**Background**

A school robotics team enters a yearly contest in which radio-driven robots gather foam balls, 178 mm across and 0.18 kg each, from a carpeted indoor floor and put them into a goal at floor level. A match lasts a little over two minutes, and other robots push and ram. The team needs a ball-gathering competition robot. It builds and maintains the robot itself: one a year.

**Goals**

- Pick up balls while driving, and store 20 of them (3.6 kg).
- On command, send the whole store out at floor level within 10 s.
- Drive at 2 m/s or more.
- In a pushing match, slip on the carpet rather than stall, without tripping a motor's breaker.
- Turn on the spot with a full store.
- Let one person change the battery from outside within 3 minutes.

**Constraints**

- Starting footprint: 965 x 711 mm at most, everything included. Upright, in any state, it passes a 2.0 m door.
- Mass: 54.4 kg at most without battery and bumpers.
- Bumpers, outside both limits, come in short pieces that leave the middle of the front and rear open. They take M6 bolts 148 mm above the floor, two on each of the four sides.
- The rules fix the control units and one 12 V, 18 Ah battery (181 x 76 x 167 mm, 5.9 kg). The drive motors allowed are 12 V brushed units: 5,310 rpm, 2.42 N m and 133 A at stall, each on a 40 A self-resetting breaker. Compressed air may be stored at up to 8.3 bar.
- One stop button cuts the power to every motor and valve. Nothing may then drop or spring open.
- No current in the frame.
- The team has a school workshop with saws, drills, welding, printers and small machine tools. Local firms offer machining, sheet metal, gear cutting, plastics, casting and heat treatment; catalogue suppliers deliver within days.

## Design

## What the match asks

Twenty balls of 2.95 litres, loosely packed at 45%, need 131 litres. On the 0.59 x 0.48 m left behind a lift, that is a pile nearly half a metre deep, so balls must be lifted over a wall and let out at its foot.

For the drive I take 60 kg: a 55 kg robot with battery, plus balls, rounded up, without bumpers. At a friction of 1.0 the carpet gives 590 N, or 295 N a side.

## Three choices that set the layout

| Choice | Taken | Rejected, and why |
|---|---|---|
| Running gear | Two tracks, 809 mm on the floor | Four grippy wheels at the same ends: turning meets 590 x 0.809/2 = 239 N m, but the two sides can give only 590 x 0.315 = 186 N m |
| Lift | One belt face rolling balls up a fixed ladder | Two facing belts: a second set of rollers and a second drive, for mass we lack |
| Release | The ladder is a gate and rises; the belt reverses | A separate rear outlet: another door and ejector |

With the load spread along a track, turning meets 590 x 0.809/4 = 119 N m, so the robot can turn.

The belt stands at the front, the gate behind it, then a cage with a floor falling 29° towards the gate. Battery, air and controls lie low under that floor.

## Tracks that slip before they stall

Each track has two motors. Gears of 17:51 and 18:47 and a 16:25 chain give 12.24:1. The pulley moves the tread 320 mm a turn, so the unloaded speed is 5,310/12.24/60 x 0.32 = 2.3 m/s.

| Per track | Torque at the pulley |
|---|---|
| Turning on the spot: 119/0.629 x 0.051 | 9.6 N m |
| Slipping: 295 x 0.051 | 15 N m |
| Rated, two motors at 90% efficiency | 9.9 N m |
| Stall | 53 N m |

Slipping takes 15/(12.24 x 0.9 x 2) = 0.68 N m a motor, about 40 A with the 2.7 A it draws unloaded. A single motor would draw 76 A and trip its breaker.

At stall the chain pulls 53/0.038 = 1.4 kN, against about 8.9 kN to break it. It overhangs the gearbox, so the 6202 bearing beside it sees 1.4 x 60.5/41 = 2.1 kN. Adding the whole gear force still gives only 3.2 kN, under the bearing's static rating of about 3.7 kN. The second pinion's teeth carry 1,076/(11 x 1.5 x 0.31) = 210 MPa; hardened 42CrMo4 yields at about 750, which leaves room for shocks.

The tread is a 50 mm toothed belt with a guide rib, which keeps it on the wheels when the robot is shoved sideways. Fixed axles space the 4 mm inner and 5 mm outer plates 70 mm apart. Slots give the tensioner 14 mm each way and the gearbox 5 mm.

## A belt that throws the last ball

The belt stands 162 mm from the ladder's rungs and 165 mm above the floor, so a ball is squeezed 16 and 13 mm. A clear bed 1 mm behind the lifting run stops the belts giving way over their 1,028 mm span.

A ball rolls up at half the belt's speed. With 45 and 152 mm V-belt pulleys (3.38:1) the belt runs at 3.5 m/s at rated load. The ball leaves at 1.75 m/s, enough to rise 1.75²/(2 x 9.81) = 156 mm. To clear the cross tube its centre must rise about 77 mm above the upper roller's axis, or 98 mm from where the squeeze ends. At half that belt speed it would rise only 39 mm.

Fourteen balls, two abreast, need about 14 x 0.18 x 9.81/2 x 0.027 = 0.33 N m before squeeze losses; the drive is rated at 1.4 N m. Two belts, 172 mm wide, run in crowned lanes that centre them. The upper roller's blocks move on jack screws, and the tails of three cable ties on that roller flick the balls over.

## A gate that stays put

The gate and piston rod weigh about 2.4 kg, or 24 N. A 25 mm air cylinder at 2.8 bar lifts with 115 N and closes with 137 N. A motor and winch would need end stops and a brake; the cylinder has its own stops, and a closed-centre valve traps its air when power goes.

Treated as a 10 mm rod over its full 1,001 mm between pins, the extended cylinder buckles at 970 N. Filled to 6.5 bar, the two 0.3 l tanks hold air for one and a half full cycles without the compressor: 0.6 x 3.7 = 2.2 l of free air, at 1.46 l a cycle. The compressor starts again at 5.5 bar, where 0.6 x 2.7 = 1.6 l are left, still a full cycle.

The stroke is 425 mm. Open, the gate's foot stands at 600 mm, over two balls above the floor rods. Four plastic blocks guide the rails with 1 mm of play fore and aft and 2 mm across, room for frames as welded.

Trapped air can leak, so it can't guard hands under the open gate. Each rail therefore has a cross hole for a loose 8 mm steel pin, 80 mm long under a 20 mm head. Pushed in from outside until its head meets the lower guide's outer face, the pin stands 2 mm above that guide and catches the gate there. Without the head it could be pushed in past the guide and hold nothing. One pin is enough, even if air drives the gate down: (24 + 137) x 21/50.3 = 67 MPa, where plain steel yields at 235. It must come out before the gate can close, so it stays with the team's tools and the model shows only its holes.

## A cage of bar and tube

Posts are 25.4 mm tube with 1.6 mm walls. Every M6 bolt through a post has a sleeve, or it would crush the tube. If one 8 mm floor rod took all 35 N of balls at mid-span, it would see 35 x 421/4/50.3 = 73 MPa.

## Making one

For a single robot no mould or die pays. Shapes come from stock sections, flat profiles and turned parts.

| Pieces | Material | Process and what it asks |
|---|---|---|
| Side plates, straps, ribs | 6061-T6 | Laser; flat outlines, threads added after |
| Posts, rails, cage, gate, chassis tubes | 6061-T6 | Sawn and drilled in jigs; notches or tenons locate many welds |
| Gearbox plates, roller blocks | 6061-T6 | Laser blank, seats milled in one set-up |
| Scoop, motor box cover | 5052-H32 | Laser and bend |
| Drive pulleys, roller tubes, plugs | 6061-T6 | Turned; pulley teeth milled |
| Axles, gear shafts | C45 | Turned |
| Roller shafts; track sprockets | 7075-T6 | Turned hexagon; laser |
| Gears | 42CrMo4 | Hobbed, hardened |
| Idlers, road wheels; gate guides | Acetal | Turned; milled |
| Tray, bed, cheek, rear guard | Polycarbonate | Routed; rivet holes oversize for growth |

Motors, bearings, chains, belts, air parts except the manifold, controls and fasteners are bought.

## Leads and tubes

Units stand on the polycarbonate tray, and all returns meet at one ground block, so the frame carries no current. The conveyor motor's leads climb outside the left front post, with the post between them and the V-belt. Air tubes climb the right middle post.

## Assembly and service

1. Weld the base, fit the scoop and axles, then rivet in the loaded tray.
2. Bolt on the gearboxes, then the welded cage and the posts.
3. Fit wheels, chains and treads, jack up the tensioners, then add end blocks and outer plates.
4. Hang the gate and cylinder.
5. Thread the endless belts over both rollers on the bench and fit the whole between the posts; add motor box and bed.
6. Finish the guard, wiring and air.

The battery is held by a bar and two nuts. It lifts 29 mm and leaves rearward over the tail tube.

## Check against the brief

| Target | Verdict |
|---|---|
| Pick up while driving | To be tested |
| 20 balls, 3.6 kg | Strength met: 73 MPa in a floor rod, against about 115 for 6061-T6 softened by welding; 0.57 x 0.47 x 0.56 m is 150 l, and 150 x 0.45/2.95 = 23 balls, to be tested |
| Empty in 10 s | To be tested; balls may bridge at the gate, and would then need a stirrer, which the model lacks |
| 2 m/s | To be tested: 2.3 m/s unloaded, about 1.9 at rated torque; 2 m/s leaves 7.2 N m a track for drag, to be measured by towing |
| Slip, not stall | Slips far below stall, but missed for the breaker: about 40 A at 60 kg and more with bumpers, against a rating of 40 A. The treads need a facing with less grip. Four motors also draw 160 A through the 120 A main breaker: its trip time must be checked against a long push |
| Turn on the spot | To be tested: 9.6 N m at 60 kg, against 9.9 rated; a heavier robot exceeds the rating while it turns, unless the new tread facing cures that too |
| Battery in 3 minutes | To be tested |
| 965 x 711 mm | 962.8 x 708.9 mm by the nominal sizes, to be measured on the finished robot. The upper roller must start with its tie tails upright; pointing forward they reach 51 mm further |
| 2.0 m door | Met: 1,740 mm, gate open |
| 54.4 kg | To be weighed: the 55 kg design figure leaves 49.1 kg without battery, but an item-by-item estimate gives 54.2 kg, with only 0.2 kg to spare, so the side plates and tray must be lightened before they are cut |
| Bumper bolts | Met: eight straps, holes at 148 mm |
| Pushed and rammed | Not shown: a side strap yields at 60 x 5²/6 x 240/26 = 2.3 kN on its bumper bolt; the ramming load has to be worked out |
| Prescribed battery, controls and motors | Met: five such motors, each on its own 40 A breaker |
| Air at 8.3 bar at most | Met: the pressure switch opens at 6.5 bar. Should it fail, the relief valve opens at 7 and may take 10% more to blow off fully, which makes 7.7; one set at 8.6 would open only above the limit |
| Safe when stopped | Stop button met: the main breaker's cuts every motor and both valve coils. Gate held at both ends of its travel by trapped air; a stop in mid-travel, slow leakage and balls rolling back down the lift to be tested. A gate that sinks needs pilot-operated check valves at its cylinder, and an exhaust-centre valve so that they shut; balls that roll back, a brake on the lift. Hands will reach under the open gate to free jammed balls, so a pin through a gate rail rests on a guide and holds the gate up; it goes in before the hands do |
| No current in frame | Met as wired; insulation to be measured on the finished robot |

Weak spots:

- Length has 2.2 mm to spare and width 2.1 mm.
- If the heavier mass is right, slipping with a full store draws about 42 A, above the breaker's rating, and bumpers add to that. The treads need a facing with less grip, chosen by a pull test with a full store and bumpers on: the robot must slip at 590 N or less to bring this under 40 A. It costs pushing force, and the model doesn't have it yet.
- A weak battery slows the belt, and a lone ball may stall at the top; the 45 mm pulley must then grow.
- Changing a tread means removing the outer plate and end blocks. Changing a conveyor belt means taking the rollers out.
- The gate has no position sensor; the driver must watch it.

design.py (build123d, millimetres) builds the pieces and their assembly, and ends with product, the parts list, where each made piece names the folder of its shop programs. Its other words: bodies: what moves as one, the first standing still; joins: how the copies of a body hold; joints: a tree, each at 0 in the pose drawn; stops: copies that meet at the end of a range; couples: gears, screws, belts and cables; rolls: how it runs on the floor; cables: drawn only; order: each copy with the way it comes from, and how far; show: about six seconds of the product at work; along: threaded on before the wire is fixed; carries: the load of its use; yearly: how many are made in a year; spec: the ratings, loads, sizes and flows of such a product; drives: what moves each axis; tools: tool points with their payload. Part 1 of 4:

FILE: design.py
"""A tracked ball-gathering competition robot. The belt end (-x) is the front, -y the left side."""
import math
from collections import namedtuple

from build123d import *


LEFT, RIGHT = SIDES = (-1, 1)
UP, DOWN, FORE, AFT = (0, 0, 1), (0, 0, -1), (-1, 0, 0), (1, 0, 0)
BASED = (Align.CENTER, Align.CENTER, Align.MIN)
HANGING = (Align.CENTER, Align.CENTER, Align.MAX)
Bore = namedtuple("Bore", "at along d depth tap thread sink", defaults=(0, 0, 0))  # a drilled hole; tap and thread: size and length; sink: a 90 degree countersink
Seat = namedtuple("Seat", "x y d depth")  # a round milled pocket

# ---------------------------------------------------------------- stock and fasteners
TUBE, WALL = 25.4, 1.6
FLAT = 3.2  # flat bar and angle
ROD, ROD_HOLE = 6.35, 6.5
HEX, OUTPUT_HEX, HEX_PLAY = 13, 17, 0.06  # shaft stock, across flats, and the play of a hub on it
BREAK = 0.5  # chamfer on turned edges, and lead-in of seats and bores
M4_CLEAR, M5_CLEAR, M6_CLEAR = 4.5, 5.5, 6.6
CORE = {4: 3.3, 5: 4.2, 6: 5.0, 9.73: 8.8}  # tap drills
RIVET_HOLE, RIVET_CLEAR = 4.9, 5.5  # in metal, and in polycarbonate, which must be free to grow
WASHER = 1.6
PORT, PORT_PITCH = 9.73, 0.907  # G1/8
WHEEL_BEARING, GEAR_BEARING, ROLLER_BEARING = (10, 22, 6), (12, 24, 6), (12, 28, 8)  # 6900, 6901, 6001
DRIVE_BEARING, PILOT_BEARING = (15, 35, 11), (15, 28, 7)  # 6202 wherever the chain pulls and in the tensioner, and 6902
JOURNAL, OUTPUT_JOURNAL, JOURNAL_PRESS = 12, 15, 0.01  # m5 in the bearings
SEAT_PRESS, IDLER_PRESS, SEAT_SLIP = 0.01, 0.08, 0.02  # of a bearing in aluminium (N7), in acetal, and where it floats (H7)
END_FLOAT = 0.3  # in each stack on an axle or gear shaft, so that no bearing is pinched
GEAR_SEAT, DRIVE_SEAT, PILOT_SEAT = [(d - SEAT_PRESS, width) for _, d, width in (GEAR_BEARING, DRIVE_BEARING, PILOT_BEARING)]
ROLLER_SEAT = (ROLLER_BEARING[1] + SEAT_SLIP, ROLLER_BEARING[2])
FLANGE_HEAD, FLANGE_NUT, FLANGE_RIM, FLANGE_EDGE, FLANGE_THREAD = 6.6, 6, 14.2, 1.1, 18  # M6 flange bolts and nuts, DIN 6921 and 6923

# ---------------------------------------------------------------- posts and ties
POST_Y = 255
POST_IN, POST_OUT = POST_Y - TUBE / 2, POST_Y + TUBE / 2
FRONT_X, MIDDLE_X, REAR_X = -385, -148, 441
POST_FOOT, POST_TOP, REAR_TOP = 15, 1298, 1193
FOOT_BOLT_Z, REAR_FOOT_BOLT_Z, HEAD_BOLT_Z = 40, 30, 106  # each post's two bolts through the inner plate
SLEEVE_D, SLEEVE_HOLE = 11, 11.1  # a sleeve round each bolt keeps it from crushing the post; a flange covers sleeve and wall
TIE_Z = 1172
TAIL_TUBE_Z = 62  # closes the tail behind the air fittings, and is the battery's rear stop
SIDE_GUIDE_NOSE, SIDE_GUIDE_Z, SIDE_GUIDE_H, SIDE_GUIDE_PITCH = -305, 191, 38.1, 20
SIDE_GUIDE_TIES = (-266, -206)

# ---------------------------------------------------------------- side plates
PLATE, OUTER_PLATE, BAY = 4, 5, 70
BAY_IN = POST_OUT + PLATE
BAY_OUT = BAY_IN + BAY
SKIN = BAY_OUT + OUTER_PLATE
NOSE_X, TAIL_X = -496, REAR_X + TUBE / 2
PLATE_FOOT, PLATE_TOP, PLATE_CORNER = 10, 122, 3
NOSE_CUT, TAIL_CUT = 35, 22
LIGHT_D, LIGHT_PITCH = 34, 56
UPPER_ROW = [(-278 + LIGHT_PITCH * k, 92) for k in range(11)]
LOWER_ROW = [(-306 + LIGHT_PITCH * k, 42) for k in (0, 2, 3, 4, 6, 7, 8, 9, 10)]
INNER_ROW = [*(UPPER_ROW[k] for k in (0, 1, 3, 4, 5, 6, 7)), *(LOWER_ROW[k] for k in (0, 1, 4, 5)), (-334, 92), (254, 36), (310, 42), (310, 92), (82, 160)]
TAB_R, TAB_FOOT = 32, 86  # the outer plate's tab for the tensioner
HUMP = [(310, PLATE_TOP), (250, 204), (165, 222), (70, 222), (40, PLATE_TOP)]  # on the inner plate
BELT_TRAVEL, TREAD_TRAVEL, CHAIN_TRAVEL = 8, 14, 5  # each way in the tensioning slots of motor box, tensioner and gearbox
JACK_Z, JACK_W, JACK_L, JACK_PITCH = 136, 16, 44, 28  # the block whose screw lifts the tensioner's axle
KEY_ACCESS = 10  # holes that let a key reach the motor screws
VENT = 8
END_BLOCK_X = (NOSE_X + TUBE / 2, REAR_X)
END_SCREW_PITCH, M5_SINK = 24, 11.2  # ISO 10642 heads lie flush in the end straps, inside the 965 mm starting length
STRAP, STRAP_W, STRAP_FOOT, STRAP_TOP, END_STRAP_FOOT, BUMPER_Z = 5, 60, 12, 219, 45, 148
MIDDLE_STRAP_X, REAR_STRAP_X, AXLE_HEAD_CLEAR = -26, 366, 13
MIDDLE_STRAP_SCREWS = [(-44, 24), (-8, 24), (-26, 90)]
REAR_STRAP_SCREWS = [(352, 24), (352, 64), (372, 98)]
CROSS_X, CROSS_Z, CROSS_RIVET_Y = (-105, 145, 365), 27, 250
SCOOP_TUBE_X, SCOOP_TUBE_Z, SHEET_RIVET_Y = -185, 105, (-200, 0, 200)
TENON_W, TENON_L, TENON_PLAY = 21.4, 3.5, 0.2  # the tubes' ends stand in windows of the inner plates

# ---------------------------------------------------------------- tracks
TREAD_W, TREAD_PITCH, TREAD_BACK, TREAD_CORD = 50, 10, 5, 0.93  # T10 belt with a 3 mm grip facing
TOOTH_H, TOOTH_TIP, TOOTH_ROOT = 2.5, 3.5, 5.3
RIB_W, RIB_H, RIB_FLANK, RIB_GROOVE_W, RIB_GROOVE_H = 13, 8, 20, 14.5, 9  # notched K13 guide rib and its V groove, from the belt's land
LANE = 18  # the chain's lane between the inner plate and the wheels
PULLEY_D, PULLEY_TEETH, GROOVE_R, GROOVE_H, GROOVE_FLANK = 100, 32, 2.2, 3.6, 25
PULLEY_HUB, PULLEY_PILOT, PULLEY_PCD = 66, 40, 54
PULLEY_LIGHT_D, PULLEY_LIGHT_PCD, PULLEY_LIGHTS, PULLEY_LIGHT_L = 14, 58, 8, 32
NOSE_D, TENSIONER_D, ROAD_D, WHEEL_BORE, DRIVE_BORE = 95, 80, 50, 18, 30
PULLEY_AT = (383, PULLEY_D / 2 + TREAD_BACK)
NOSE_AT = (-426, NOSE_D / 2 + TOOTH_H + TREAD_BACK)
NOSE_LIGHT_D, NOSE_LIGHT_PCD, NOSE_LIGHTS = 20, 52, 6
TENSIONER_AT = (121, 171)
ROAD_AT = [(x, ROAD_D / 2 + TOOTH_H + TREAD_BACK) for x in (-250, MIDDLE_STRAP_X, 170)]
AXLES, DRIVE_AXLES = [NOSE_AT, *ROAD_AT], [TENSIONER_AT, PULLEY_AT]
AXLE_D, AXLE_COLLAR, DRIVE_AXLE_D, DRIVE_COLLAR, AXLE_THREAD = 9.99, 13.5, 14.99, 19, 14
AXLE_RING = BAY - LANE - TREAD_W - END_FLOAT

# ---------------------------------------------------------------- chains, gears and motors
CHAIN_PITCH, CHAIN_ROLLER, CHAIN_INNER, CHAIN_LINK_W, CHAIN_PLATE_H = 9.525, 6.35, 5.72, 8.53, 8.26  # 06B
CHAIN_PIN, CHAIN_PIN_L, CHAIN_OUTER_PLATE = 3.28, 13.5, 1.05
SMALL_TEETH, SMALL_T, SMALL_L, SMALL_HUB = 16, 5.3, 22, 34
TRACK_TEETH, TRACK_LINKS, SPROCKET_T = 25, 54, 5
KEY, KEY_L, KEY_SUNK, KEY_TOP = 5, 20, 3, 9.8  # DIN 6885 on a 15 mm shaft
MOTOR_D, MOTOR_L, MOTOR_SHAFT, MOTOR_SHAFT_L, MOTOR_PILOT, MOTOR_HOLES = 64, 110, 8, 32, 19, 50.8  # CIM motor face
MOTOR_KEY, MOTOR_KEY_L, MOTOR_KEY_SUNK, MOTOR_KEY_TOP, MOTOR_LEAD = 2, 10, 1.2, 5, 9
MOTOR_RPM, MOTOR_RATED, MOTOR_STALL = 5310, 0.45, 2.42
Gear = namedtuple("Gear", "module teeth face length hub flats", defaults=(HEX,))
DRIVE_PINION, FIRST_WHEEL = Gear(1.25, 17, 11, 19, 17), Gear(1.25, 51, 10, 16, 24)
SECOND_PINION, OUTPUT_WHEEL = Gear(1.5, 18, 11.9, 11.9, 0), Gear(1.5, 47, 11, 27.9, 28, OUTPUT_HEX)
BACKLASH, PRESSURE = 0.1, 20
GEAR_PLATE, BASE_PLATE_T, GEAR_GAP, GEAR_CORNER = 8, 12, 32, 8
RING_D, RING_L, SEAT_LIP, PINION_GAP = 15.6, 2, 2, 1.5
SPACER_D, SPACER_BORE, SPIGOT_D, SPIGOT_L, SPIGOT_SEAT = 12.7, 6.2, 10, 2.8, 3
OUTPUT_Z, MOTOR_SPREAD, OUTPUT_CLEAR = 86, 60, 18
GEAR_BOLTS = [(-45, -9), (45, -9), (0, 102)]  # from the output shaft; the rear one stands midway between the chain's runs
BASE_OUTLINE = [(-57, -23), (57, -23), (57, 3), (20, 56), (12, 114), (-12, 114), (-20, 56), (-57, 3)]
MOTOR_OUTLINE = [(-57, -23), (57, -23), (71, 50), (71, 94), (20, 114), (-20, 114), (-71, 94), (-71, 50)]

# ---------------------------------------------------------------- conveyor
ROLLER_X, LOWER_Z, UPPER_Z = -380, 192, 1220
ROLLER_D, ROLLER_WALL, ROLLER_HALF = 50.8, 3.2, 180
PLUG_SEAT, PLUG_PRESS, PLUG_IN, FLANGE_D, FLANGE_T, PLUG_HUB, PLUG_HUB_L = 45, 0.06, 15, 60, 4, 29, 10
ROLLER_CROWN, CROWN_TAPER = 0.4, 42  # each belt's lane falls away at both edges, so that the belt centres itself
ROLLER_FLOAT = 0.75  # at each bearing: it takes up the welded frame's width
DISC_HUB, DISC_PILOT, DISC_PILOT_L, DISC_PCD = 53, 26, 10, 40
BELT_T, BELT_W, BELT_GAP = 1.5, 172, 14
DIVIDER_D, DIVIDER_W, DIVIDER_BORE = 62, 12, 51.1
BLOCK_W, BLOCK_H, BLOCK_T, BLOCK_BOLT = 42, 78, 10, 27
TAKE_UP, TAKE_UP_BOLT_Z = (-5, 15), (TIE_Z, UPPER_Z + 36)  # the upper roller's travel on its jack screws, and its blocks' bolts
TAKE_UP_OUTLINE = [(-18, -73), (7, -73), (7, -28), (20, -14), (20, 14), (7, 28), (7, 56), (-18, 56)]  # from the roller's axis
Sheave = namedtuple("Sheave", "datum flank")  # ISO 4183, section Z
MOTOR_SHEAVE, DISC_SHEAVE = Sheave(45, 17), Sheave(152, 19)
SHEAVE_W, SHEAVE_HUB, SHEAVE_HUB_L, DATUM_W, DATUM_RISE, DATUM_DEPTH = 14, 24, 7, 8.5, 2.5, 7
V_BELT_W, V_BELT_H, V_BELT_RISE, V_BELT_FLANK = 10, 6, 2, 20
BELT_MOTOR_AT = (-470, 464)
BOX_NOSE, BOX_FOOT, BOX_TOP, BOX_MOTOR_TAIL, BOX_CORNER = -502, 404, 514, -412, 6
BOX_PLATE, BOX_GAP, BOX_BOLT_Z, BOX_SIGHT = 10, 28, (429, 496), (-456, 478, 6)  # the last: a sight hole in the box's face
BOX_SPACERS = [(-491, 503), (-423, 502), (-456, 420)]
CHEEK_T, CHEEK_R, CHEEK_GAP, CHEEK_SLOT, CHEEK_CORNER = 5, 90, 5, 58, 5  # a clear cheek keeps the balls off the large pulley and its belt
CHEEK_EARS = [(-17, -131), (7, -131), (60, -60), (78, 40), (55, 81), (5, 81), (5, 130), (-17, 130), (-65, 55), (-65, -55)]  # from the roller's axis
CHEEK_BOLT_Z, STANDOFF_D = (73, 310), 16
BED_TUBE, BED_BAR_Z, STRINGER_Y = 12.7, (282, 1036), 191  # the frame behind the belts' lifting run
BED_T, BED_HALF, BED_FOOT, BED_TOP, BED_RIVET_Z = 4, 200, 270, 1042, (315, 545, 775, 1005)  # the clear sheet on it backs the belts, up to the kickers' sweep
COVER_T, COVER_SCREW_X = 1.5, (-470, -440)
SCOOP_T, SCOOP_W = 2, 470
SCOOP_RUN = [30, (-65, 2), 8, (40, 190), 4]  # flats, and bends as (angle, inside radius); it curves about the lower roller
SCOOP_RIB_T, SCOOP_RIB_Y, SCOOP_RIB_HOLE = 4, (-160, 0, 160), (-190, 50, 48)  # ribs carry a knock on the lip into two cross tubes
CREST_Z = 1195
KICKER_W, KICKER_REACH, KICKERS = 3.6, 175, [(-4, 98), (0, 88), (4, 74)]  # cable ties on the upper roller, whose tails flick the balls: place and angle

# ---------------------------------------------------------------- gate
GATE_X, GATE_FOOT, GATE_L, GATE_STROKE = -187, 600, 1140, 425  # closed, the top rung throws the balls over the crest tube
GATE_PLAY, GATE_SIDE_PLAY = 1, 2  # each way, fore and aft and across: room for two frames as welded
GATE_INSET = 5  # keeps the rails off the ties and side guides when the gate leans in its guides
GATE_Y = POST_Y - GATE_INSET - GATE_SIDE_PLAY
GATE_IN = GATE_Y - TUBE / 2
RUNG_D, RUNG_HOLE, RUNG_TOP, RUNG_PITCH, RUNGS, RUNG_IN = 8, 8.2, 1572, 80, 12, 5
GUIDE_Z, GUIDE_NOSE, GUIDE_TAIL, GUIDE_H, GUIDE_WEB, GUIDE_LEG = (650, 1138), -209, -123, 42, 12, 24
GUIDE_SINK_D, GUIDE_SINK, GUIDE_POST_PLAY = 13, 6, 0.1
LUG_T, LUG_R, LUG_ROOT, PIN_D, PIVOT_D, PIN_PLAY = 5, 11, 15, 10, 8, 0.2
HANGER_W, HANGER_H, HANGER_WALL, PIVOT_DROP = 25, 30, 3, 19
CYLINDER_BORE, CYLINDER_D, CAP_D, CAP_L, EYE, EYE_W, PISTON_L = 25, 26.5, 30, 17, 12, 16, 30  # ISO 6432
NOSE_THREAD, NOSE_L, PISTON_ROD, ROD_OUT, ROD_THREAD, ROD_PITCH_FINE = 22, 22, 10, 50, 22, 1.25
CLEVIS, CLEVIS_REACH, CLEVIS_NOSE, CLEVIS_NECK, CLEVIS_GRIP, JAM_NUT = 20, 40, 12, 18, 15, 5  # DIN 71752 G10x20, and how far the rod is screwed in

# ---------------------------------------------------------------- hopper
SLOPE, ANGLE, ANGLE_HOLE, ANGLE_END = 29, 31.75, 19, 11
RIM_Z, ROD_TOP, ROD_X, ROD_PITCH, RODS = 852, 871, -112, 53.5, 10
RIM_NOTCH, FLOOR_NOTCH, ROD_POCKET = (4, 0.6), (5, 0.8), (8.2, 1.5)  # width and depth: they hold each rod in its place for welding
ROD_Y = POST_IN - FLAT + RIM_NOTCH[1] - ROD / 2
FLOOR_ROD_D, FLOOR_HALF = 8, 230
REAR_RUNG_TOP, REAR_RUNG_PITCH, REAR_RUNGS = 907, 81, 6
GUARD_T, GUARD_FOOT, GUARD_RIVET_Z, GUARD_CORNER = 3, 790, (805, 985, 1165), 5
TAPE_T, TAPE_W, POST_TAPE, POST_TAPE_Z = 2, 25, 152, (984, 997)
RIM_TAPES = [(-32, 182), (298, 208)]  # middle and length
RAIL_TIE_X = 222

BALL_D, BALL_PITCH, BALL_SAG = 178, 176, 5.5  # foam: the balls flatten where they touch
COLUMN_X, COLUMN_Y, COLUMN_FOOT, COLUMN_BALLS = -269, -113, 172, 9
STORED = {"Red ball": [(-32, -141), (-50, 25)], "Blue ball": [(140, -141)], "Yellow ball": [(165, 25)], "Violet ball": [(55, 141)]}
HEAPED = (-66, -60, 427)

# ---------------------------------------------------------------- tray, controls and air
TRAY_T, TRAY_NOSE, TRAY_TAIL, TRAY_HALF, TRAY_CORNER = 8, -122, 425, 262, 6
TRAY_WINDOWS, WINDOW_CORNER = [(184, 270, -225, -62), (184, 270, 62, 225), (55, 97, -72, 70), (-88, -35, -192, -68)], 10  # they lighten the tray between its screws
TRAY_Z = CROSS_Z + TUBE / 2 + TRAY_T
FOOT = 4  # mounting flange of the bought units
Unit = namedtuple("Unit", "size holes places")
CONTROLLER = Unit((85, 165), [(0, -76), (0, 76)], [(-70, -130)])
BACKUP = Unit((32, 76), [(0, -33), (0, 33)], [(-75, -3)])
REGULATOR = Unit((56, 44), [(22, -16), (22, 16)], [(-68, 85)])
VALVE = Unit((44, 100), [(-17, 0), (17, 0)], [(-71, 180)])
SPEED_CONTROLLER = Unit((69, 57), [(0, -24.5), (0, 24.5)], [(15, y) for y in (-205, -143, 143, 205, -81)])
RELAY = Unit((69, 54), [(0, -22.5), (0, 22.5)], [(15, -15), (15, 50)])
BREAKER_BLOCK = Unit((50, 140), [(18, -64), (18, 64)], [(92, -150)])
BREAKER_PANEL = Unit((36, 100), [(11, -44), (11, 44)], [(70, 130)])
GROUND_BLOCK = Unit((30, 150), [(0, -69), (0, 69)], [(107, 135)])
MAIN_BREAKER = Unit((73, 48), [(-30, -18), (30, 18)], [(375, -212)])
BATTERY_PLUG = Unit((80, 36), [(0, -9.5), (0, 9.5)], [(385, -158)])
UNITS = [CONTROLLER, BACKUP, REGULATOR, VALVE, SPEED_CONTROLLER, RELAY, BREAKER_BLOCK, BREAKER_PANEL, GROUND_BLOCK, MAIN_BREAKER, BATTERY_PLUG]
BATTERY, BATTERY_Y, BATTERY_PLAY = (167, 181, 76), -5, 2.7  # it lies on its side, terminals forward, and leaves rearward over the tail tube
BATTERY_AT = (REAR_X - TUBE / 2 - BATTERY_PLAY - BATTERY[0] / 2, BATTERY_Y)
PAD_T, PAD_H = 3, 20  # foam fills the play, barely squeezed, so that one hand lifts the battery
CRADLE_L, CRADLE_HOLE, CRADLE_SCREW, BAR_END = 64, 15, 22, 10
COMPRESSOR_AT, COMPRESSOR_FEET, BUFFER = (150, 0), [(x, y) for x in (-40, 40) for y in (-38, 38)], 15
TANK_D, TANK_L, TANK_X, TANK_Y, TANK_CLIP_X, CLIP_T, CLIP_W, CLIP_REACH = 50, 175, 138, 148, (170, 284), 1.5, 15, 36
MANIFOLD_AT, MANIFOLD_W, MANIFOLD_L, MANIFOLD_BORE = (395, 172), 38.1, 150, 8
TOP_PORTS, FRONT_PORTS = (-54, -32, 0, 33, 54), (-45, 20, 45)  # inlet, vent, gauge, switch, outlet; relief valve and the two tanks
MANIFOLD_SCREWS = [(-13, -62), (-13, 62)]
FITTING_H, AIR_BORE = 20, 4
STORED_BAR, WORKING_BAR = 6.5, 2.8
RADIO, RADIO_Z, RADIO_PLUG, RADIO_TIE_Z, AERIAL = (44, 25, 118), 246, 48, 282, 62
TIE_T, TIE_W, TUBE_TIE_Z, POST_TIE_Z = 1.3, 4.8, (410, 720), 262
MOTOR_PLUG, LOOSE_PLUG_AT = (8.4, 16, 42), (-494, -246, 250)  # the drive motors' plugs are tied on their cans; the conveyor's hangs on its leads
SIGNAL_PLUG, RADIO_LEAD_PLUG, SOCKET_DEPTH, SOCKET_WALL, SOCKET_GRIP = (3, 8, 16), (9, 17, 22), 6, 1.8, 0.04
MAIN_D, MOTOR_WIRE_D, SMALL_D, SIGNAL_D, AIR_D = 8, 4.5, 3, 2.5, 6  # 6, 10 and 14 AWG, three-core signal lead, air tube

# ---------------------------------------------------------------- worked out from the sizes above
def sin(a): return math.sin(math.radians(a))
def cos(a): return math.cos(math.radians(a))
def tan(a): return math.tan(math.radians(a))
def polar(r, a, centre=(0, 0)): return centre[0] + r * cos(a), centre[1] + r * sin(a)
def bearing_of(a, b): return math.degrees(math.atan2(b[1] - a[1], b[0] - a[0]))
def centres(a, b): return a.module * (a.teeth + b.teeth) / 2
def pitch_radius(teeth): return CHAIN_PITCH / 2 / sin(180 / teeth)
def floor_z(x): return HEAD_BOLT_Z + ANGLE_HOLE / cos(SLOPE) + (x - MIDDLE_X) * tan(SLOPE)


def chain_centres(teeth, links):
    """Distance from the small sprocket to one of so many teeth, for a chain of so many links."""
    c = links * CHAIN_PITCH / 2
    for _ in range(20):
        a = math.degrees(math.asin((pitch_radius(SMALL_TEETH) - pitch_radius(teeth)) / c))
        c = (links - SMALL_TEETH * (0.5 + a / 180) - teeth * (0.5 - a / 180)) * CHAIN_PITCH / 2 / cos(a)
    return c


def chain_pins(teeth, links):
    """The chain's pins, clockwise from the top of the small sprocket; the large one lies along +x."""
    r1, r2, c = pitch_radius(SMALL_TEETH), pitch_radius(teeth), chain_centres(teeth, links)
    a = math.degrees(math.asin((r1 - r2) / c))
    run, wrap = c * cos(a) / CHAIN_PITCH, teeth * (0.5 - a / 180)
    pins = []
    for s in range(links):
        if s < run:
            pins.append(polar(s * CHAIN_PITCH, -a, polar(r1, 90 - a)))
        elif s < run + wrap:
            pins.append(polar(r2, 90 - a - (s - run) * 360 / teeth, (c, 0)))
        elif s < 2 * run + wrap:
            pins.append(polar((s - run - wrap) * CHAIN_PITCH, 180 + a, polar(r2, a - 90, (c, 0))))
        else:
            pins.append(polar(r1, a - 90 - (s - 2 * run - wrap) * 360 / SMALL_TEETH))
    return pins


def chain_turns(teeth, links, line):
    """How both sprockets stand so that the rollers lie in their gaps; line: the bearing from the small to the large."""
    pins = chain_pins(teeth, links)
    return line + bearing_of((0, 0), pins[0]), line + bearing_of((chain_centres(teeth, links), 0), max(pins))


def meshed(a, turn, b, line):
    """How gear b stands to mesh with gear a; line: the bearing from a to b."""
    return line + 180 + 180 / b.teeth - (turn - line) * a.teeth / b.teeth


OUTPUT_AT = (PULLEY_AT[0] - math.sqrt(chain_centres(TRACK_TEETH, TRACK_LINKS) ** 2 - (OUTPUT_Z - PULLEY_AT[1]) ** 2), OUTPUT_Z)
LAY_RISE = centres(SECOND_PINION, OUTPUT_WHEEL)
LAY_AT = polar(LAY_RISE, 90, OUTPUT_AT)
MOTOR_LINES = (90 + MOTOR_SPREAD, 90 - MOTOR_SPREAD)
MOTOR_AT = [polar(centres(DRIVE_PINION, FIRST_WHEEL), a, LAY_AT) for a in MOTOR_LINES]
GEAR_BOLT_AT = [(OUTPUT_AT[0] + x, OUTPUT_Z + z) for x, z in GEAR_BOLTS]
GEARS_Y = POST_OUT - BASE_PLATE_T - GEAR_GAP  # the motor plate's face toward the gears
MOTORS_Y = GEARS_Y - GEAR_PLATE
CHAIN_Y = BAY_IN + LANE / 2
WHEELS_Y = BAY_IN + LANE
PULLEY_NECK = (LANE - SPROCKET_T) / 2
OUTPUT_TURN, PULLEY_TURN = chain_turns(TRACK_TEETH, TRACK_LINKS, bearing_of(OUTPUT_AT, PULLEY_AT))
LAY_TURN = meshed(OUTPUT_WHEEL, OUTPUT_TURN, SECOND_PINION, 90)
MOTOR_TURNS = [meshed(FIRST_WHEEL, LAY_TURN, DRIVE_PINION, a) for a in MOTOR_LINES]
TRACK_RATIO = FIRST_WHEEL.teeth / DRIVE_PINION.teeth * OUTPUT_WHEEL.teeth / SECOND_PINION.teeth * TRACK_TEETH / SMALL_TEETH

LOWER_AT, UPPER_AT = (ROLLER_X, LOWER_Z), (ROLLER_X, UPPER_Z)
BOX_GEARS_Y = POST_IN - BOX_PLATE - BOX_GAP
BOX_MOTOR_Y = BOX_GEARS_Y - GEAR_PLATE
DISC_Y = BOX_GEARS_Y + PINION_GAP + SHEAVE_HUB_L + SHEAVE_W / 2
BELT_RATIO = DISC_SHEAVE.datum / MOTOR_SHEAVE.datum
ROLLERS = [LOWER_AT, UPPER_AT]
BLOCK_Y = POST_IN - BLOCK_T
ROLLER_SPAN = BLOCK_Y - ROLLER_FLOAT
DISC_SEAT = DISC_Y - SHEAVE_W / 2 - ROLLER_HALF
CHEEK_Y = DISC_Y - SHEAVE_W / 2 - CHEEK_GAP
BED_FRAME_X, BED_X = FRONT_X + (TUBE + BED_TUBE) / 2, FRONT_X + TUBE / 2 + BED_TUBE
PLUG_SCREW_Z = FLANGE_T + PLUG_HUB_L / 2
BLOCK_BOLT_Z = (LOWER_Z - BLOCK_BOLT, LOWER_Z + BLOCK_BOLT)
COVER_W, COVER_TAIL = POST_IN - BOX_MOTOR_Y, FRONT_X - TUBE / 2
COVER_RUN = [COVER_TAIL - BOX_NOSE - BOX_CORNER, (-90, BOX_CORNER), BOX_TOP - BOX_FOOT - BOX_CORNER]

GATE_FOOT_Z = GATE_FOOT + TUBE / 2
HOLD_Z = GUIDE_Z[0] + GUIDE_H / 2 + 2 + RUNG_D / 2  # a loose 8 mm pin, put through a rail here, holds the open gate up on the lower guide
PIVOT_Z = CREST_Z - TUBE / 2 - PIVOT_DROP
BARREL_END = EYE + 2 * CAP_L + PISTON_L + GATE_STROKE
ROD_END = BARREL_END + ROD_OUT
PIN_Z = PIVOT_Z - ROD_END + CLEVIS_GRIP - CLEVIS_REACH
CYLINDER_PORTS = (EYE + CAP_L / 2, BARREL_END - CAP_L / 2)
RUNG_Z = [RUNG_TOP - RUNG_PITCH * k for k in range(RUNGS)]
REAR_RUNG_Z = [REAR_RUNG_TOP - REAR_RUNG_PITCH * k for k in range(REAR_RUNGS)]
SIDE_GUIDE_BOLT_Z = (SIDE_GUIDE_Z - SIDE_GUIDE_PITCH / 2, SIDE_GUIDE_Z + SIDE_GUIDE_PITCH / 2)
RAIL_SPAN = (REAR_X - MIDDLE_X) / cos(SLOPE)
RAIL_BOLT_Z = HEAD_BOLT_Z + RAIL_SPAN * sin(SLOPE)
SIDE_ROD_X = [ROD_X + ROD_PITCH * k for k in range(RODS)]
FLOOR_ROD_X = [ROD_X + ROD_PITCH * (k - 0.5) for k in range(RODS + 1)]
FLOOR_ROD_RISE = FLOOR_ROD_D / 2 - FLOOR_NOTCH[1]
RAIL_MIDDLE = polar(ANGLE_HOLE, 90 + SLOPE, polar(RAIL_SPAN / 2, SLOPE, (MIDDLE_X, HEAD_BOLT_Z)))


# ---------------------------------------------------------------- places
def out(side):
    return 0, side, 0


def across(side, at, y, turn=0):
    """On that side, y from the middle; z points outward, and x stands turn degrees up from +x."""
    return Location(Plane((at[0], side * y, at[1]), (cos(turn), 0, sin(turn)), (0, side, 0)))


def inward(side, at, y, turn=0):
    return across(-side, at, -y, turn)


def upright(side, y0, y1, at=(0, 0), turn=0):
    """For a piece between y0 and y1 on that side, drawn in x and height."""
    return across(LEFT, at, -max(side * y0, side * y1), turn)


def facing(point, way, x=(0, 1, 0)):
    return Location(Plane(point, x, way))


def on_tray(at, dx=0, dy=0, dz=0):
    return Vector(at[0] + dx, at[1] + dy, TRAY_Z + dz)


def radial(r, z, a):
    """On a hub, pointing outward at angle a."""
    return facing((*polar(r, a), z), (cos(a), sin(a), 0), UP)


# ---------------------------------------------------------------- sketches and features that pieces share
def half_section(*runs):
    with BuildSketch(Plane.XZ, mode=Mode.PRIVATE) as section:
        with BuildLine():
            Polyline(*[p for run in runs for p in run], close=True)
        make_face()
    return section.sketch


def stepped(*steps, start=0, edge=BREAK):
    """Radius and height along a turned outside, from (diameter, length) steps; both ends are chamfered."""
    points, z = [], start
    for d, length in steps:
        points += [(d / 2, z), (d / 2, z + length)]
        z += length
    (r0, z0), (r1, z1) = points[0], points[-1]
    return [(r0 - edge, z0), (r0, z0 + edge), *points[1:-1], (r1, z1 - edge), (r1 - edge, z1)]


def bored(*steps, start=0, edge=0.3):
    """The same for a bore, with a lead-in at both mouths."""
    return [(-r, z) for r, z in stepped(*[(-d, length) for d, length in steps], start=start, edge=edge)]


def turned(outside, inside=None):
    return half_section(outside, inside[::-1] if inside else [(0, outside[-1][1]), (0, outside[0][1])])


def hexagon(across_flats, z=0):
    with BuildSketch(Plane.XY.offset(z), mode=Mode.PRIVATE) as section:
        RegularPolygon(across_flats / 2, 6, major_radius=False)
    return section.sketch


def vee(datum, width, depth, flank, rim, z):
    """A V groove about height z, that wide at the datum diameter and that deep under it: (radius, z) from rim to rim."""
    side = [(r, width / 2 + (r - datum / 2) * tan(flank)) for r in (rim / 2, datum / 2 - depth)]
    return [*((r, z - half) for r, half in side), *((r, z + half) for r, half in side[::-1])]


def plate_outline(points, corner, holes=(), slots=()):
    """A flat piece with round corners; holes as (x, y, d), tensioning slots as (x, y, travel each way, angle, width)."""
    with BuildSketch(mode=Mode.PRIVATE) as outline:
        with BuildLine():
            Polyline(*points, close=True)
        make_face()
        if corner:
            fillet(outline.vertices(), corner)
        for x, y, d in holes:
            with Locations((x, y)):
                Circle(d / 2, mode=Mode.SUBTRACT)
        for x, y, travel, angle, width in slots:
            with Locations((x, y)):
                SlotCenterToCenter(2 * travel, width, rotation=angle, mode=Mode.SUBTRACT)
    return outline.sketch


def oblong(x0, x1, y0, y1):
    return [(x0, y0), (x1, y0), (x1, y1), (x0, y1)]


def sized(points, d):
    return [(x, y, d) for x, y in points]


def bolt_circle(pcd, count=4, first=45):
    return [polar(pcd / 2, first + 360 * k / count) for k in range(count)]


def tapped(at, along, size, thread, depth=None):
    return Bore(at, along, CORE[size], depth or thread + 3, size, thread)


def drill(bores):
    """Cuts holes into the piece that is being built; a blind tapped hole ends in the drill's point."""
    cutters = []
    for b in bores:
        mouth = [(b.sink / 2, 0), (b.d / 2, (b.sink - b.d) / 2)] if b.sink else [(b.d / 2, 0)]
        wall = [(b.tap / 2, 0), (b.tap / 2, b.thread)] if b.tap else [*mouth, (b.d / 2, b.depth)]
        floor = [(b.d / 2, b.thread), (b.d / 2, b.depth), (0, b.depth + b.d / 2 / tan(59))] if b.tap and b.depth > b.thread else [(0, b.depth)]
        section = Face(Wire.make_polygon([(r, 0, z) for r, z in [(0, 0), *wall, *floor]]))
        cutters.append(Solid.revolve(section, 360, Axis.Z).moved(Location(Plane(b.at, z_dir=b.along))))
    if cutters:
        add(cutters, mode=Mode.SUBTRACT)


def in_wall(z, d, way=(0, 1, 0), size=TUBE):
    return Bore(tuple(Vector(way) * size / 2 + Vector(0, 0, z)), tuple(-Vector(way)), d, WALL + 2)


def sleeved(heights, side):
    """Bolt holes through a post on that side; the sleeve enters by the inboard wall."""
    return [in_wall(z, d, out(s)) for d, s in ((SLEEVE_HOLE, -side), (M6_CLEAR, side)) for z in heights]


def through_flat(z, x=0, d=M6_CLEAR):
    return Bore((x, FLAT / 2, z), (0, -1, 0), d, FLAT + 1)


def square_tube(z0, z1, bores=(), size=TUBE):
    with BuildPart() as tube:
        with BuildSketch(Plane.XY.offset(z0)):
            Rectangle(size, size)
            Rectangle(size - 2 * WALL, size - 2 * WALL, mode=Mode.SUBTRACT)
        extrude(amount=z1 - z0)
        drill(bores)
    return tube.part


def flat_bar(z0, z1, bores, width=TUBE):
    with BuildPart() as bar:
        with BuildSketch(Plane.XY.offset(z0)):
            Rectangle(width, FLAT)
        extrude(amount=z1 - z0)
        drill(bores)
    return bar.part


def angle_bar(z0, z1, bores, leg):
    with BuildPart() as bar:
        with BuildSketch(Plane.XY.offset(z0)):
            Polygon((0, 0), (leg, 0), (leg, FLAT), (FLAT, FLAT), (FLAT, leg), (0, leg), align=None)
        extrude(amount=z1 - z0)
        drill(bores)
    return bar.part


def round_bar(d, half):
    with BuildPart() as bar:
        Cylinder(d / 2, 2 * half)
    return bar.part


def flat_piece(outline, thickness, bores=()):
    with BuildPart() as piece:
        extrude(outline, thickness, dir=UP)
        drill(bores)
    return piece.part


def turned_piece(outside, inside=None, bores=()):
    with BuildPart() as piece:
        revolve(turned(outside, inside), Axis.Z)
        drill(bores)
    return piece.part


def bent_sheet(run, thickness, width, holes):
    """A sheet that starts along +x, underside on z = 0, and follows run; the holes lie in its first flat."""
    p, heading = (0, 0), 0
    with BuildPart() as sheet:
        with BuildSketch(Plane.XZ):
            with BuildLine():
                Line(p, (0, thickness))
                for step in run:
                    if isinstance(step, tuple):
                        angle, r = step
                        reach = r + thickness if angle > 0 else -r
                        centre = polar(reach, heading + 90, p)
                        for depth in (reach, reach - thickness):
                            ThreePointArc(*[polar(depth, heading - 90 + angle * f, centre) for f in (0, 0.5, 1)])
                        heading += angle
                        p = polar(reach, heading - 90, centre)
                    else:
                        for start in (p, polar(thickness, heading + 90, p)):
                            Line(start, polar(step, heading, start))
                        p = polar(step, heading, p)
                Line(p, polar(thickness, heading + 90, p))
            make_face()
        extrude(amount=width / 2, both=True)
        drill([Bore((x, y, 0), UP, d, thickness) for x, y, d in holes])
    return sheet.part


# ---------------------------------------------------------------- chassis
PLATE_UNDERSIDE = [(NOSE_X, PLATE_TOP), (NOSE_X, PLATE_FOOT + NOSE_CUT), (NOSE_X + NOSE_CUT, PLATE_FOOT)]
END_BLOCK_AT = [(x, HEAD_BOLT_Z) for x in END_BLOCK_X]
AXLE_HOLES = sized([NOSE_AT, *ROAD_AT, PULLEY_AT, *END_BLOCK_AT], M6_CLEAR)
STRAP_TAPS = [tapped((x, z, OUTER_PLATE), DOWN, 5, OUTER_PLATE + 2, OUTER_PLATE + 2) for x, z in MIDDLE_STRAP_SCREWS + REAR_STRAP_SCREWS]
END_STRAP_SINKS = [Bore((s * END_SCREW_PITCH / 2, HEAD_BOLT_Z, STRAP), DOWN, M5_CLEAR, STRAP + 1, sink=M5_SINK) for s in SIDES]
POST_BOLT_AT = [(FRONT_X, FOOT_BOLT_Z), (FRONT_X, HEAD_BOLT_Z), (MIDDLE_X, FOOT_BOLT_Z), (REAR_X, REAR_FOOT_BOLT_Z)]
CHASSIS_TUBE_AT = [*((x, CROSS_Z) for x in CROSS_X), (SCOOP_TUBE_X, SCOOP_TUBE_Z)]
JACK_SCREW_AT = [(TENSIONER_AT[0] + s * JACK_PITCH / 2, JACK_Z) for s in SIDES]


def outer_plate_outline():
    x, z = TENSIONER_AT
    body = plate_outline([*PLATE_UNDERSIDE, (TAIL_X - TAIL_CUT, PLATE_FOOT), (TAIL_X, PLATE_FOOT + TAIL_CUT), (TAIL_X, PLATE_TOP)], PLATE_CORNER, AXLE_HOLES + sized(UPPER_ROW + LOWER_ROW, LIGHT_D))
    with BuildSketch(mode=Mode.PRIVATE) as outline:
        add(body)
        with BuildLine():
            Polyline(polar(TAB_R, 168, (x, z)), (x - TAB_FOOT / 2, PLATE_TOP), (x + TAB_FOOT / 2, PLATE_TOP), polar(TAB_R, 12, (x, z)))
            ThreePointArc(*[polar(TAB_R, a, (x, z)) for a in (12, 90, 168)])
        make_face()
        with Locations(TENSIONER_AT):
            SlotCenterToCenter(2 * TREAD_TRAVEL, M6_CLEAR, rotation=90, mode=Mode.SUBTRACT)
    return outline.sketch


def inner_plate_outline():
    bolts = [*POST_BOLT_AT, (MIDDLE_X, HEAD_BOLT_Z), (FRONT_X, CHEEK_BOLT_Z[0])]
    access = [p for at, line in zip(MOTOR_AT, MOTOR_LINES) for p in motor_screws(at, line)]
    holes = AXLE_HOLES + sized(bolts, M6_CLEAR) + sized(JACK_SCREW_AT, M5_CLEAR) + sized(INNER_ROW, LIGHT_D) + sized(access, KEY_ACCESS)
    slots = [(*TENSIONER_AT, TREAD_TRAVEL, 90, M6_CLEAR), (*OUTPUT_AT, CHAIN_TRAVEL, 0, OUTPUT_CLEAR), *((*at, CHAIN_TRAVEL, 0, M6_CLEAR) for at in GEAR_BOLT_AT)]
    body = plate_outline([*PLATE_UNDERSIDE, (TAIL_X, PLATE_FOOT), (TAIL_X, PLATE_TOP), *HUMP], PLATE_CORNER, holes, slots)
    with BuildSketch(mode=Mode.PRIVATE) as outline:
        add(body)
        with Locations(*CHASSIS_TUBE_AT):
            Rectangle(TENON_W + TENON_PLAY, TUBE + TENON_PLAY, mode=Mode.SUBTRACT)
    return outline.sketch


def side_strap_outline(x, screws, axle):
    holes = sized(screws, M5_CLEAR) + sized([axle], AXLE_HEAD_CLEAR) + sized([(x, BUMPER_Z)], M6_CLEAR)
    return plate_outline(oblong(x - STRAP_W / 2, x + STRAP_W / 2, STRAP_FOOT, STRAP_TOP), PLATE_CORNER, holes)


def middle_strap_outline(): return side_strap_outline(MIDDLE_STRAP_X, MIDDLE_STRAP_SCREWS, ROAD_AT[1])
def rear_strap_outline(): return side_strap_outline(REAR_STRAP_X, REAR_STRAP_SCREWS, PULLEY_AT)


def end_strap_outline():
    return plate_outline(oblong(-BAY / 2 - PLATE, BAY / 2 + PLATE, END_STRAP_FOOT, STRAP_TOP), PLATE_CORNER, sized([(0, BUMPER_Z)], M6_CLEAR))


def make_outer_plate(): return flat_piece(outer_plate_outline(), OUTER_PLATE, STRAP_TAPS)
def make_inner_plate(): return flat_piece(inner_plate_outline(), PLATE)
def make_middle_strap(): return flat_piece(middle_strap_outline(), STRAP)
def make_rear_strap(): return flat_piece(rear_strap_outline(), STRAP)
def make_end_strap(): return flat_piece(end_strap_outline(), STRAP, END_STRAP_SINKS)


TENON_END = POST_OUT + TENON_L
CROSS_TUBE = (-TENON_END, TENON_END, [in_wall(s * CROSS_RIVET_Y, RIVET_HOLE) for s in SIDES])
SCOOP_TUBE = (-TENON_END, TENON_END, [in_wall(y, RIVET_HOLE) for y in SHEET_RIVET_Y])
END_BLOCK_BORES = [tapped((0, 0, 0), UP, 6, 13), tapped((0, 0, BAY), DOWN, 6, 13),
                   *(tapped((TUBE / 2, 0, (BAY + s * END_SCREW_PITCH) / 2), FORE, 5, 12) for s in SIDES)]
JACK_BORES = [tapped((0, JACK_W / 2, JACK_W / 2), (0, -1, 0), 6, JACK_W + 2, JACK_W + 2), *(tapped((s * JACK_PITCH / 2, 0, 0), UP, 5, JACK_W + 2, JACK_W + 2) for s in SIDES)]


def tenoned(sawn):
    """Two walls are cut back at each end, to shoulders that set the width between the inner plates."""
    with BuildPart() as tube:
        add(square_tube(*sawn))
        with Locations(*[(s * (TENON_W + TUBE) / 2, 0, t * (POST_OUT + TENON_L)) for s in SIDES for t in SIDES]):
            Box(TUBE, TUBE, 2 * TENON_L, mode=Mode.SUBTRACT)
    return tube.part


def make_cross_tube(): return tenoned(CROSS_TUBE)
def make_scoop_tube(): return tenoned(SCOOP_TUBE)


def make_jack_block():
    with BuildPart() as block:
        Box(JACK_L, JACK_W, JACK_W, align=BASED)
        drill(JACK_BORES)
    return block.part


def make_end_block():
    with BuildPart() as block:
        Box(TUBE, TUBE, BAY, align=BASED)
        drill(END_BLOCK_BORES)
    return block.part


# ---------------------------------------------------------------- tracks
def axle_shape(d, collar): return stepped((collar, LANE), (d, BAY - LANE), edge=0.3)
def ring_shape(bore, outside, width): return [[(d / 2, 0), (d / 2, width)] for d in (outside, bore)]


def wheel_inside(bearing, press, bore, start=0):
    _, d, width = bearing
    return bored((d - press, width - start), (bore, TREAD_W - 2 * width), (d - press, width), start=start)


AXLE, DRIVE_AXLE = axle_shape(AXLE_D, AXLE_COLLAR), axle_shape(DRIVE_AXLE_D, DRIVE_COLLAR)
AXLE_BORES = [tapped((0, 0, 0), UP, 6, AXLE_THREAD), tapped((0, 0, BAY), DOWN, 6, AXLE_THREAD)]
AXLE_RING_SHAPE, LARGE_RING = [ring_shape(b[0] + 0.1, collar, AXLE_RING) for b, collar in ((WHEEL_BEARING, AXLE_COLLAR), (DRIVE_BEARING, DRIVE_COLLAR))]
WHEEL_INSIDE, TENSIONER_INSIDE = wheel_inside(WHEEL_BEARING, IDLER_PRESS, WHEEL_BORE), wheel_inside(DRIVE_BEARING, IDLER_PRESS, DRIVE_BORE)
PULLEY_START = -PULLEY_NECK - SPROCKET_T + 0.5
PULLEY_OUTSIDE = stepped((PULLEY_PILOT, SPROCKET_T - 0.5), (PULLEY_HUB, PULLEY_NECK), (PULLEY_D, TREAD_W), start=PULLEY_START, edge=0.3)
PULLEY_INSIDE = wheel_inside(DRIVE_BEARING, SEAT_PRESS, DRIVE_BORE, PULLEY_START)
PULLEY_TAPS = [tapped((x, y, -PULLEY_NECK), UP, 5, 13) for x, y in bolt_circle(PULLEY_PCD)]
NOSE_HOLES = [Bore((x, y, TREAD_W), DOWN, NOSE_LIGHT_D, TREAD_W + 1) for x, y in bolt_circle(NOSE_LIGHT_PCD, NOSE_LIGHTS, 0)]
PULLEY_HOLES = [Bore((x, y, TREAD_W), DOWN, PULLEY_LIGHT_D, PULLEY_LIGHT_L) for x, y in bolt_circle(PULLEY_LIGHT_PCD, PULLEY_LIGHTS, 0)]


def make_axle(): return turned_piece(AXLE, bores=AXLE_BORES)
def make_drive_axle(): return turned_piece(DRIVE_AXLE, bores=AXLE_BORES)
def make_axle_ring(): return turned_piece(*AXLE_RING_SHAPE)
def make_large_ring(): return turned_piece(*LARGE_RING)


def rib_groove(d, teeth=TOOTH_H):
    """An idler runs on the teeth's tips, so the belt's land lies that far off its rim."""
    return vee(d + 2 * teeth, RIB_GROOVE_W, RIB_GROOVE_H, RIB_FLANK, d, TREAD_W / 2)


def grooved(outside, groove): return [*outside[:-2], *groove, *outside[-2:]]
def idler(d, inside, bores=()): return turned_piece(grooved(stepped((d, TREAD_W)), rib_groove(d)), inside, bores)
def make_nose_idler(): return idler(NOSE_D, WHEEL_INSIDE, NOSE_HOLES)
def make_tensioner(): return idler(TENSIONER_D, TENSIONER_INSIDE)
def make_road_wheel(): return idler(ROAD_D, WHEEL_INSIDE)


def pulley_groove(reach=6):
    """One tooth gap on +x: mouth, foot of the flank, floor, and the same back."""
    centre = (PULLEY_D / 2 - GROOVE_H + GROOVE_R, 0)
    foot = polar(GROOVE_R, 90 + GROOVE_FLANK, centre)
    mouth = polar(reach, GROOVE_FLANK, foot)
    return [mouth, foot, polar(GROOVE_R, 180, centre), (foot[0], -foot[1]), (mouth[0], -mouth[1])]


def make_drive_pulley():
    gap = pulley_groove(4)
    with BuildPart() as pulley:
        revolve(turned(grooved(PULLEY_OUTSIDE, rib_groove(PULLEY_D, 0)), PULLEY_INSIDE), Axis.Z)
        with BuildSketch(mode=Mode.PRIVATE) as groove:
            with BuildLine():
                ThreePointArc(*gap[1:4])
                Polyline(gap[3], gap[4], gap[0], gap[1])
            make_face()
        with BuildSketch():
            with PolarLocations(0, PULLEY_TEETH):
                add(groove.sketch)
        extrude(amount=TREAD_W, dir=UP, mode=Mode.SUBTRACT)
        drill(PULLEY_TAPS + PULLEY_HOLES)
    return pulley.part


TREAD_WHEELS = [(PULLEY_AT, PULLEY_D / 2), (NOSE_AT, NOSE_D / 2 + TOOTH_H), (TENSIONER_AT, TENSIONER_D / 2 + TOOTH_H)]  # clockwise, with the radius of the belt's land


def wraps(wheels):
    """For each wheel the bearings at which a belt meets and leaves it, and the length of the run that follows."""
    runs = []
    for (a, ra), (b, rb) in zip(wheels, wheels[1:] + wheels[:1]):
        runs.append((bearing_of(a, b) + math.degrees(math.acos((ra - rb) / math.dist(a, b))), math.sqrt(math.dist(a, b) ** 2 - (ra - rb) ** 2)))
    return [(before[0], before[0] - (before[0] - after[0]) % 360, after[1]) for before, after in zip(runs[-1:] + runs, runs)]


def belt_length(wheels, height=0):
    return sum(math.radians(meets - leaves) * (r + height) + run for (_, r), (meets, leaves, run) in zip(wheels, wraps(wheels)))


def belt_line(wheels, height=0):
    with BuildLine(mode=Mode.PRIVATE) as loop:
        arcs = [[polar(r + height, a, centre) for a in (meets, (meets + leaves) / 2, leaves)] for (centre, r), (meets, leaves, _) in zip(wheels, wraps(wheels))]
        for arc, following in zip(arcs, arcs[1:] + arcs[:1]):
            ThreePointArc(*arc)
            Line(arc[2], following[0])
    return loop.wire()


def wedge(wheels, top, width, depth, flank):
    """A V section round the wheels: its wide side lies top outside their radii."""
    (centre, r), meets = wheels[0], wraps(wheels)[0][0]
    narrow = width / 2 - depth * tan(flank)
    with BuildPart() as belt:
        with BuildSketch(Plane((*polar(r, meets, centre), 0), (*polar(1, meets), 0), (*polar(1, meets - 90), 0))):
            Polygon((top, -width / 2), (top, width / 2), (top - depth, narrow), (top - depth, -narrow), align=None)
        sweep(path=belt_line(wheels))
    return belt.part


TREAD_L = belt_length(TREAD_WHEELS, TREAD_CORD)
TREAD_TEETH = round(TREAD_L / TREAD_PITCH)


def tread_point(s, height):
    """s along the cords from where the tread meets the drive pulley, height outside its land."""
    s %= TREAD_L
    for (centre, r), (meets, leaves, run) in zip(TREAD_WHEELS, wraps(TREAD_WHEELS)):
        wrap = math.radians(meets - leaves) * (r + TREAD_CORD)
        if s < wrap:
            return polar(r + height, meets - math.degrees(s / (r + TREAD_CORD)), centre)
        if s < wrap + run:
            return polar(s - wrap, leaves - 90, polar(r + height, leaves, centre))
        s -= wrap + run


def make_tread():
    first = math.radians((wraps(TREAD_WHEELS)[0][0] - PULLEY_TURN) % (360 / PULLEY_TEETH)) * (PULLEY_D / 2 + TREAD_CORD)
    tooth = [(-TOOTH_ROOT / 2, 0.03), (-TOOTH_TIP / 2, -TOOTH_H), (TOOTH_TIP / 2, -TOOTH_H), (TOOTH_ROOT / 2, 0.03)]
    teeth = Wire.make_polygon([tread_point(first + k * TREAD_L / TREAD_TEETH + u, h) for k in range(TREAD_TEETH) for u, h in tooth])
    with BuildPart() as tread:
        extrude(Face(belt_line(TREAD_WHEELS, TREAD_BACK), [teeth]), TREAD_W, dir=UP)
        with Locations((0, 0, TREAD_W / 2)):
            add(wedge(TREAD_WHEELS, 1, RIB_W + 2 * tan(RIB_FLANK), RIB_H + 1, RIB_FLANK))
    return tread.part

# ---------------------------------------------------------------- chains and sprockets
def sprocket_outline(teeth, holes):
    """Roller chain teeth to ISO 606, with a gap on +x."""
    seat, flank, half = 0.505 * CHAIN_ROLLER + 0.05, 0.12 * CHAIN_ROLLER * (teeth + 2), 70 - 45 / teeth
    p = pitch_radius(teeth)
    tips = p + 0.33 * CHAIN_ROLLER
    foot, centre = polar(seat, 180 - half, (p, 0)), polar(seat + flank, 180 - half, (p, 0))
    far = math.hypot(*centre)
    tip = bearing_of((0, 0), centre) - math.degrees(math.acos((far ** 2 + tips ** 2 - flank ** 2) / (2 * far * tips)))
    side = [foot, polar(flank, (bearing_of(centre, foot) + bearing_of(centre, polar(tips, tip))) / 2, centre), polar(tips, tip)]
    arcs = [[(x, -y) for x, y in side], [(foot[0], -foot[1]), (p - seat, 0), foot], side, [polar(tips, a) for a in (tip, 180 / teeth, 360 / teeth - tip)]]
    with BuildSketch(mode=Mode.PRIVATE) as outline:
        with BuildLine():
            add([Edge.make_three_point_arc(*arc).rotate(Axis.Z, 360 * k / teeth) for k in range(teeth) for arc in arcs])
        make_face()
        for x, y, d in holes:
            with Locations((x, y)):
                Circle(d / 2, mode=Mode.SUBTRACT)
    return outline.sketch


def track_sprocket_outline(): return sprocket_outline(TRACK_TEETH, [(0, 0, PULLEY_PILOT + 0.2), *sized(bolt_circle(PULLEY_PCD), M5_CLEAR)])
def make_track_sprocket(): return flat_piece(track_sprocket_outline(), SPROCKET_T)


SMALL_SCREW_Z = (SMALL_L + SMALL_T) / 2


def make_small_sprocket():
    with BuildPart() as sprocket:
        extrude(sprocket_outline(SMALL_TEETH, []), SMALL_T, dir=UP)
        Cylinder(SMALL_HUB / 2, SMALL_L, align=BASED)
        Cylinder(OUTPUT_JOURNAL / 2 + 0.01, SMALL_L, align=BASED, mode=Mode.SUBTRACT)
        Box(KEY_TOP, KEY, SMALL_L, align=(Align.MIN, Align.CENTER, Align.MIN), mode=Mode.SUBTRACT)
        with Locations(radial(0, SMALL_SCREW_Z, 180)):
            Cylinder(2.5, SMALL_HUB, align=BASED, mode=Mode.SUBTRACT)
    return sprocket.part


def chain(teeth, links):
    ends = [(-CHAIN_PITCH / 2, 0), (CHAIN_PITCH / 2, 0)]
    with BuildPart() as inner:
        with BuildSketch(Plane.XY.offset(CHAIN_INNER / 2), Plane.XY.offset(-CHAIN_LINK_W / 2)):
            SlotCenterToCenter(CHAIN_PITCH, CHAIN_PLATE_H)
        extrude(amount=(CHAIN_LINK_W - CHAIN_INNER) / 2)
        with Locations(*ends):
            Cylinder(CHAIN_ROLLER / 2, CHAIN_INNER)
    with BuildPart() as outer:
        with BuildSketch(Plane.XY.offset(CHAIN_LINK_W / 2), Plane.XY.offset(-CHAIN_LINK_W / 2 - CHAIN_OUTER_PLATE)):
            SlotCenterToCenter(CHAIN_PITCH, CHAIN_PLATE_H - 0.6)
        extrude(amount=CHAIN_OUTER_PLATE)
        with Locations(*ends):
            Cylinder(CHAIN_PIN / 2, CHAIN_PIN_L)
    pins = chain_pins(teeth, links)
    with BuildPart() as loop:
        add([(inner, outer)[k % 2].part.moved(Location((Vector(p) + Vector(q)) / 2, (0, 0, bearing_of(p, q)))) for k, (p, q) in enumerate(zip(pins, pins[1:] + pins[:1]))])
    return loop.part


def make_track_chain(): return chain(TRACK_TEETH, TRACK_LINKS)


# ---------------------------------------------------------------- gearboxes
def gear_teeth(g):
    """Involute teeth, one of them on +x."""
    pitch = g.module * g.teeth / 2
    base, root, tip = pitch * cos(PRESSURE), pitch - 1.25 * g.module, pitch + g.module
    def involute(r): return math.degrees(math.sqrt(max(r * r / base / base - 1, 0)) - math.acos(min(base / r, 1)))
    def half(r): return math.degrees((math.pi * g.module / 2 - BACKLASH) / 2 / pitch) + involute(pitch) - involute(r)
    low = max(base, root + 0.35 * g.module)
    heel = half(low) + math.degrees(0.2 * g.module / root)
    edges = []
    for k in range(g.teeth):
        a = 360 * k / g.teeth
        for s in SIDES:
            edges.append(Edge.make_line(polar(root, a + s * heel), polar(low, a + s * half(low))))
            edges.append(Edge.make_three_point_arc(*[polar(r, a + s * half(r)) for r in (low, (low + tip) / 2, tip)]))
        edges.append(Edge.make_line(polar(tip, a - half(tip)), polar(tip, a + half(tip))))
        edges.append(Edge.make_line(polar(root, a + heel), polar(root, a + 360 / g.teeth - heel)))
    return Face(Wire(edges))


def pinion_screw(g):
    return tapped((-g.hub / 2, 0, (g.face + g.length) / 2), AFT, 4, g.hub / 2, g.hub / 2)


def keyed_bore(length):
    """What a hub loses to go on a motor's shaft: the bore with its lead-in, and a keyway on +x."""
    with BuildPart() as bore:
        revolve(turned([(MOTOR_SHAFT / 2 + BREAK, 0), (MOTOR_SHAFT / 2, BREAK), (MOTOR_SHAFT / 2, length)]), Axis.Z)
        Box(MOTOR_KEY_TOP, MOTOR_KEY, length, align=(Align.MIN, Align.CENTER, Align.MIN))
    return bore.part


def hexagon_bore(flats, z0, z1):
    """The same for a hexagon shaft, with a lead-in at both mouths."""
    with BuildPart() as bore:
        extrude(hexagon(flats + HEX_PLAY, z0), z1 - z0)
        revolve(turned(bored((flats - 2 * BREAK, z1 - z0), start=z0, edge=2 * BREAK)), Axis.Z)
    return bore.part


def gear(g, keyed=False):
    bore = keyed_bore(g.length) if keyed else hexagon_bore(g.flats, 0, g.length)
    with BuildPart() as wheel:
        extrude(gear_teeth(g), g.face, dir=UP)
        if g.hub:
            Cylinder(g.hub / 2, g.length, align=BASED)
        add(bore, mode=Mode.SUBTRACT)
        drill([pinion_screw(g)] * keyed)
    return wheel.part


def make_drive_pinion(): return gear(DRIVE_PINION, keyed=True)
def make_first_wheel(): return gear(FIRST_WHEEL)
def make_second_pinion(): return gear(SECOND_PINION)
def make_output_wheel(): return gear(OUTPUT_WHEEL)


Shaft = namedtuple("Shaft", "before hexagon after key flats journal", defaults=(0, HEX, JOURNAL))  # lengths; z = 0 where the hexagon starts; key: middle of the keyway
STUB = RING_L + GEAR_BEARING[2]
OUTPUT_SPROCKET_Z = CHAIN_Y - SMALL_T / 2 - GEARS_Y - RING_L
LAYSHAFT = Shaft(STUB, GEAR_GAP - 2 * RING_L, STUB)
OUTPUT_SHAFT = Shaft(RING_L + PILOT_BEARING[2], LAYSHAFT.hexagon, OUTPUT_SPROCKET_Z + SMALL_L - LAYSHAFT.hexagon, OUTPUT_SPROCKET_Z + SMALL_L / 2, OUTPUT_HEX, OUTPUT_JOURNAL)
ROLLER_SHAFT = Shaft(ROLLER_BEARING[2], 2 * ROLLER_SPAN, ROLLER_BEARING[2])


def shaft_outside(s):
    """The two journals, and a chamfer on the hexagon's corners at each shoulder."""
    journal, corner = s.journal + JOURNAL_PRESS, s.flats / 2 / cos(30)
    ends = stepped((journal, s.before + s.hexagon + s.after), start=-s.before)
    shoulder = [(journal / 2, 0), (corner - BREAK, 0), (corner + BREAK, 2 * BREAK)]
    return [*ends[:2], *shoulder, *((r, s.hexagon - z) for r, z in shoulder[::-1]), *ends[2:]]
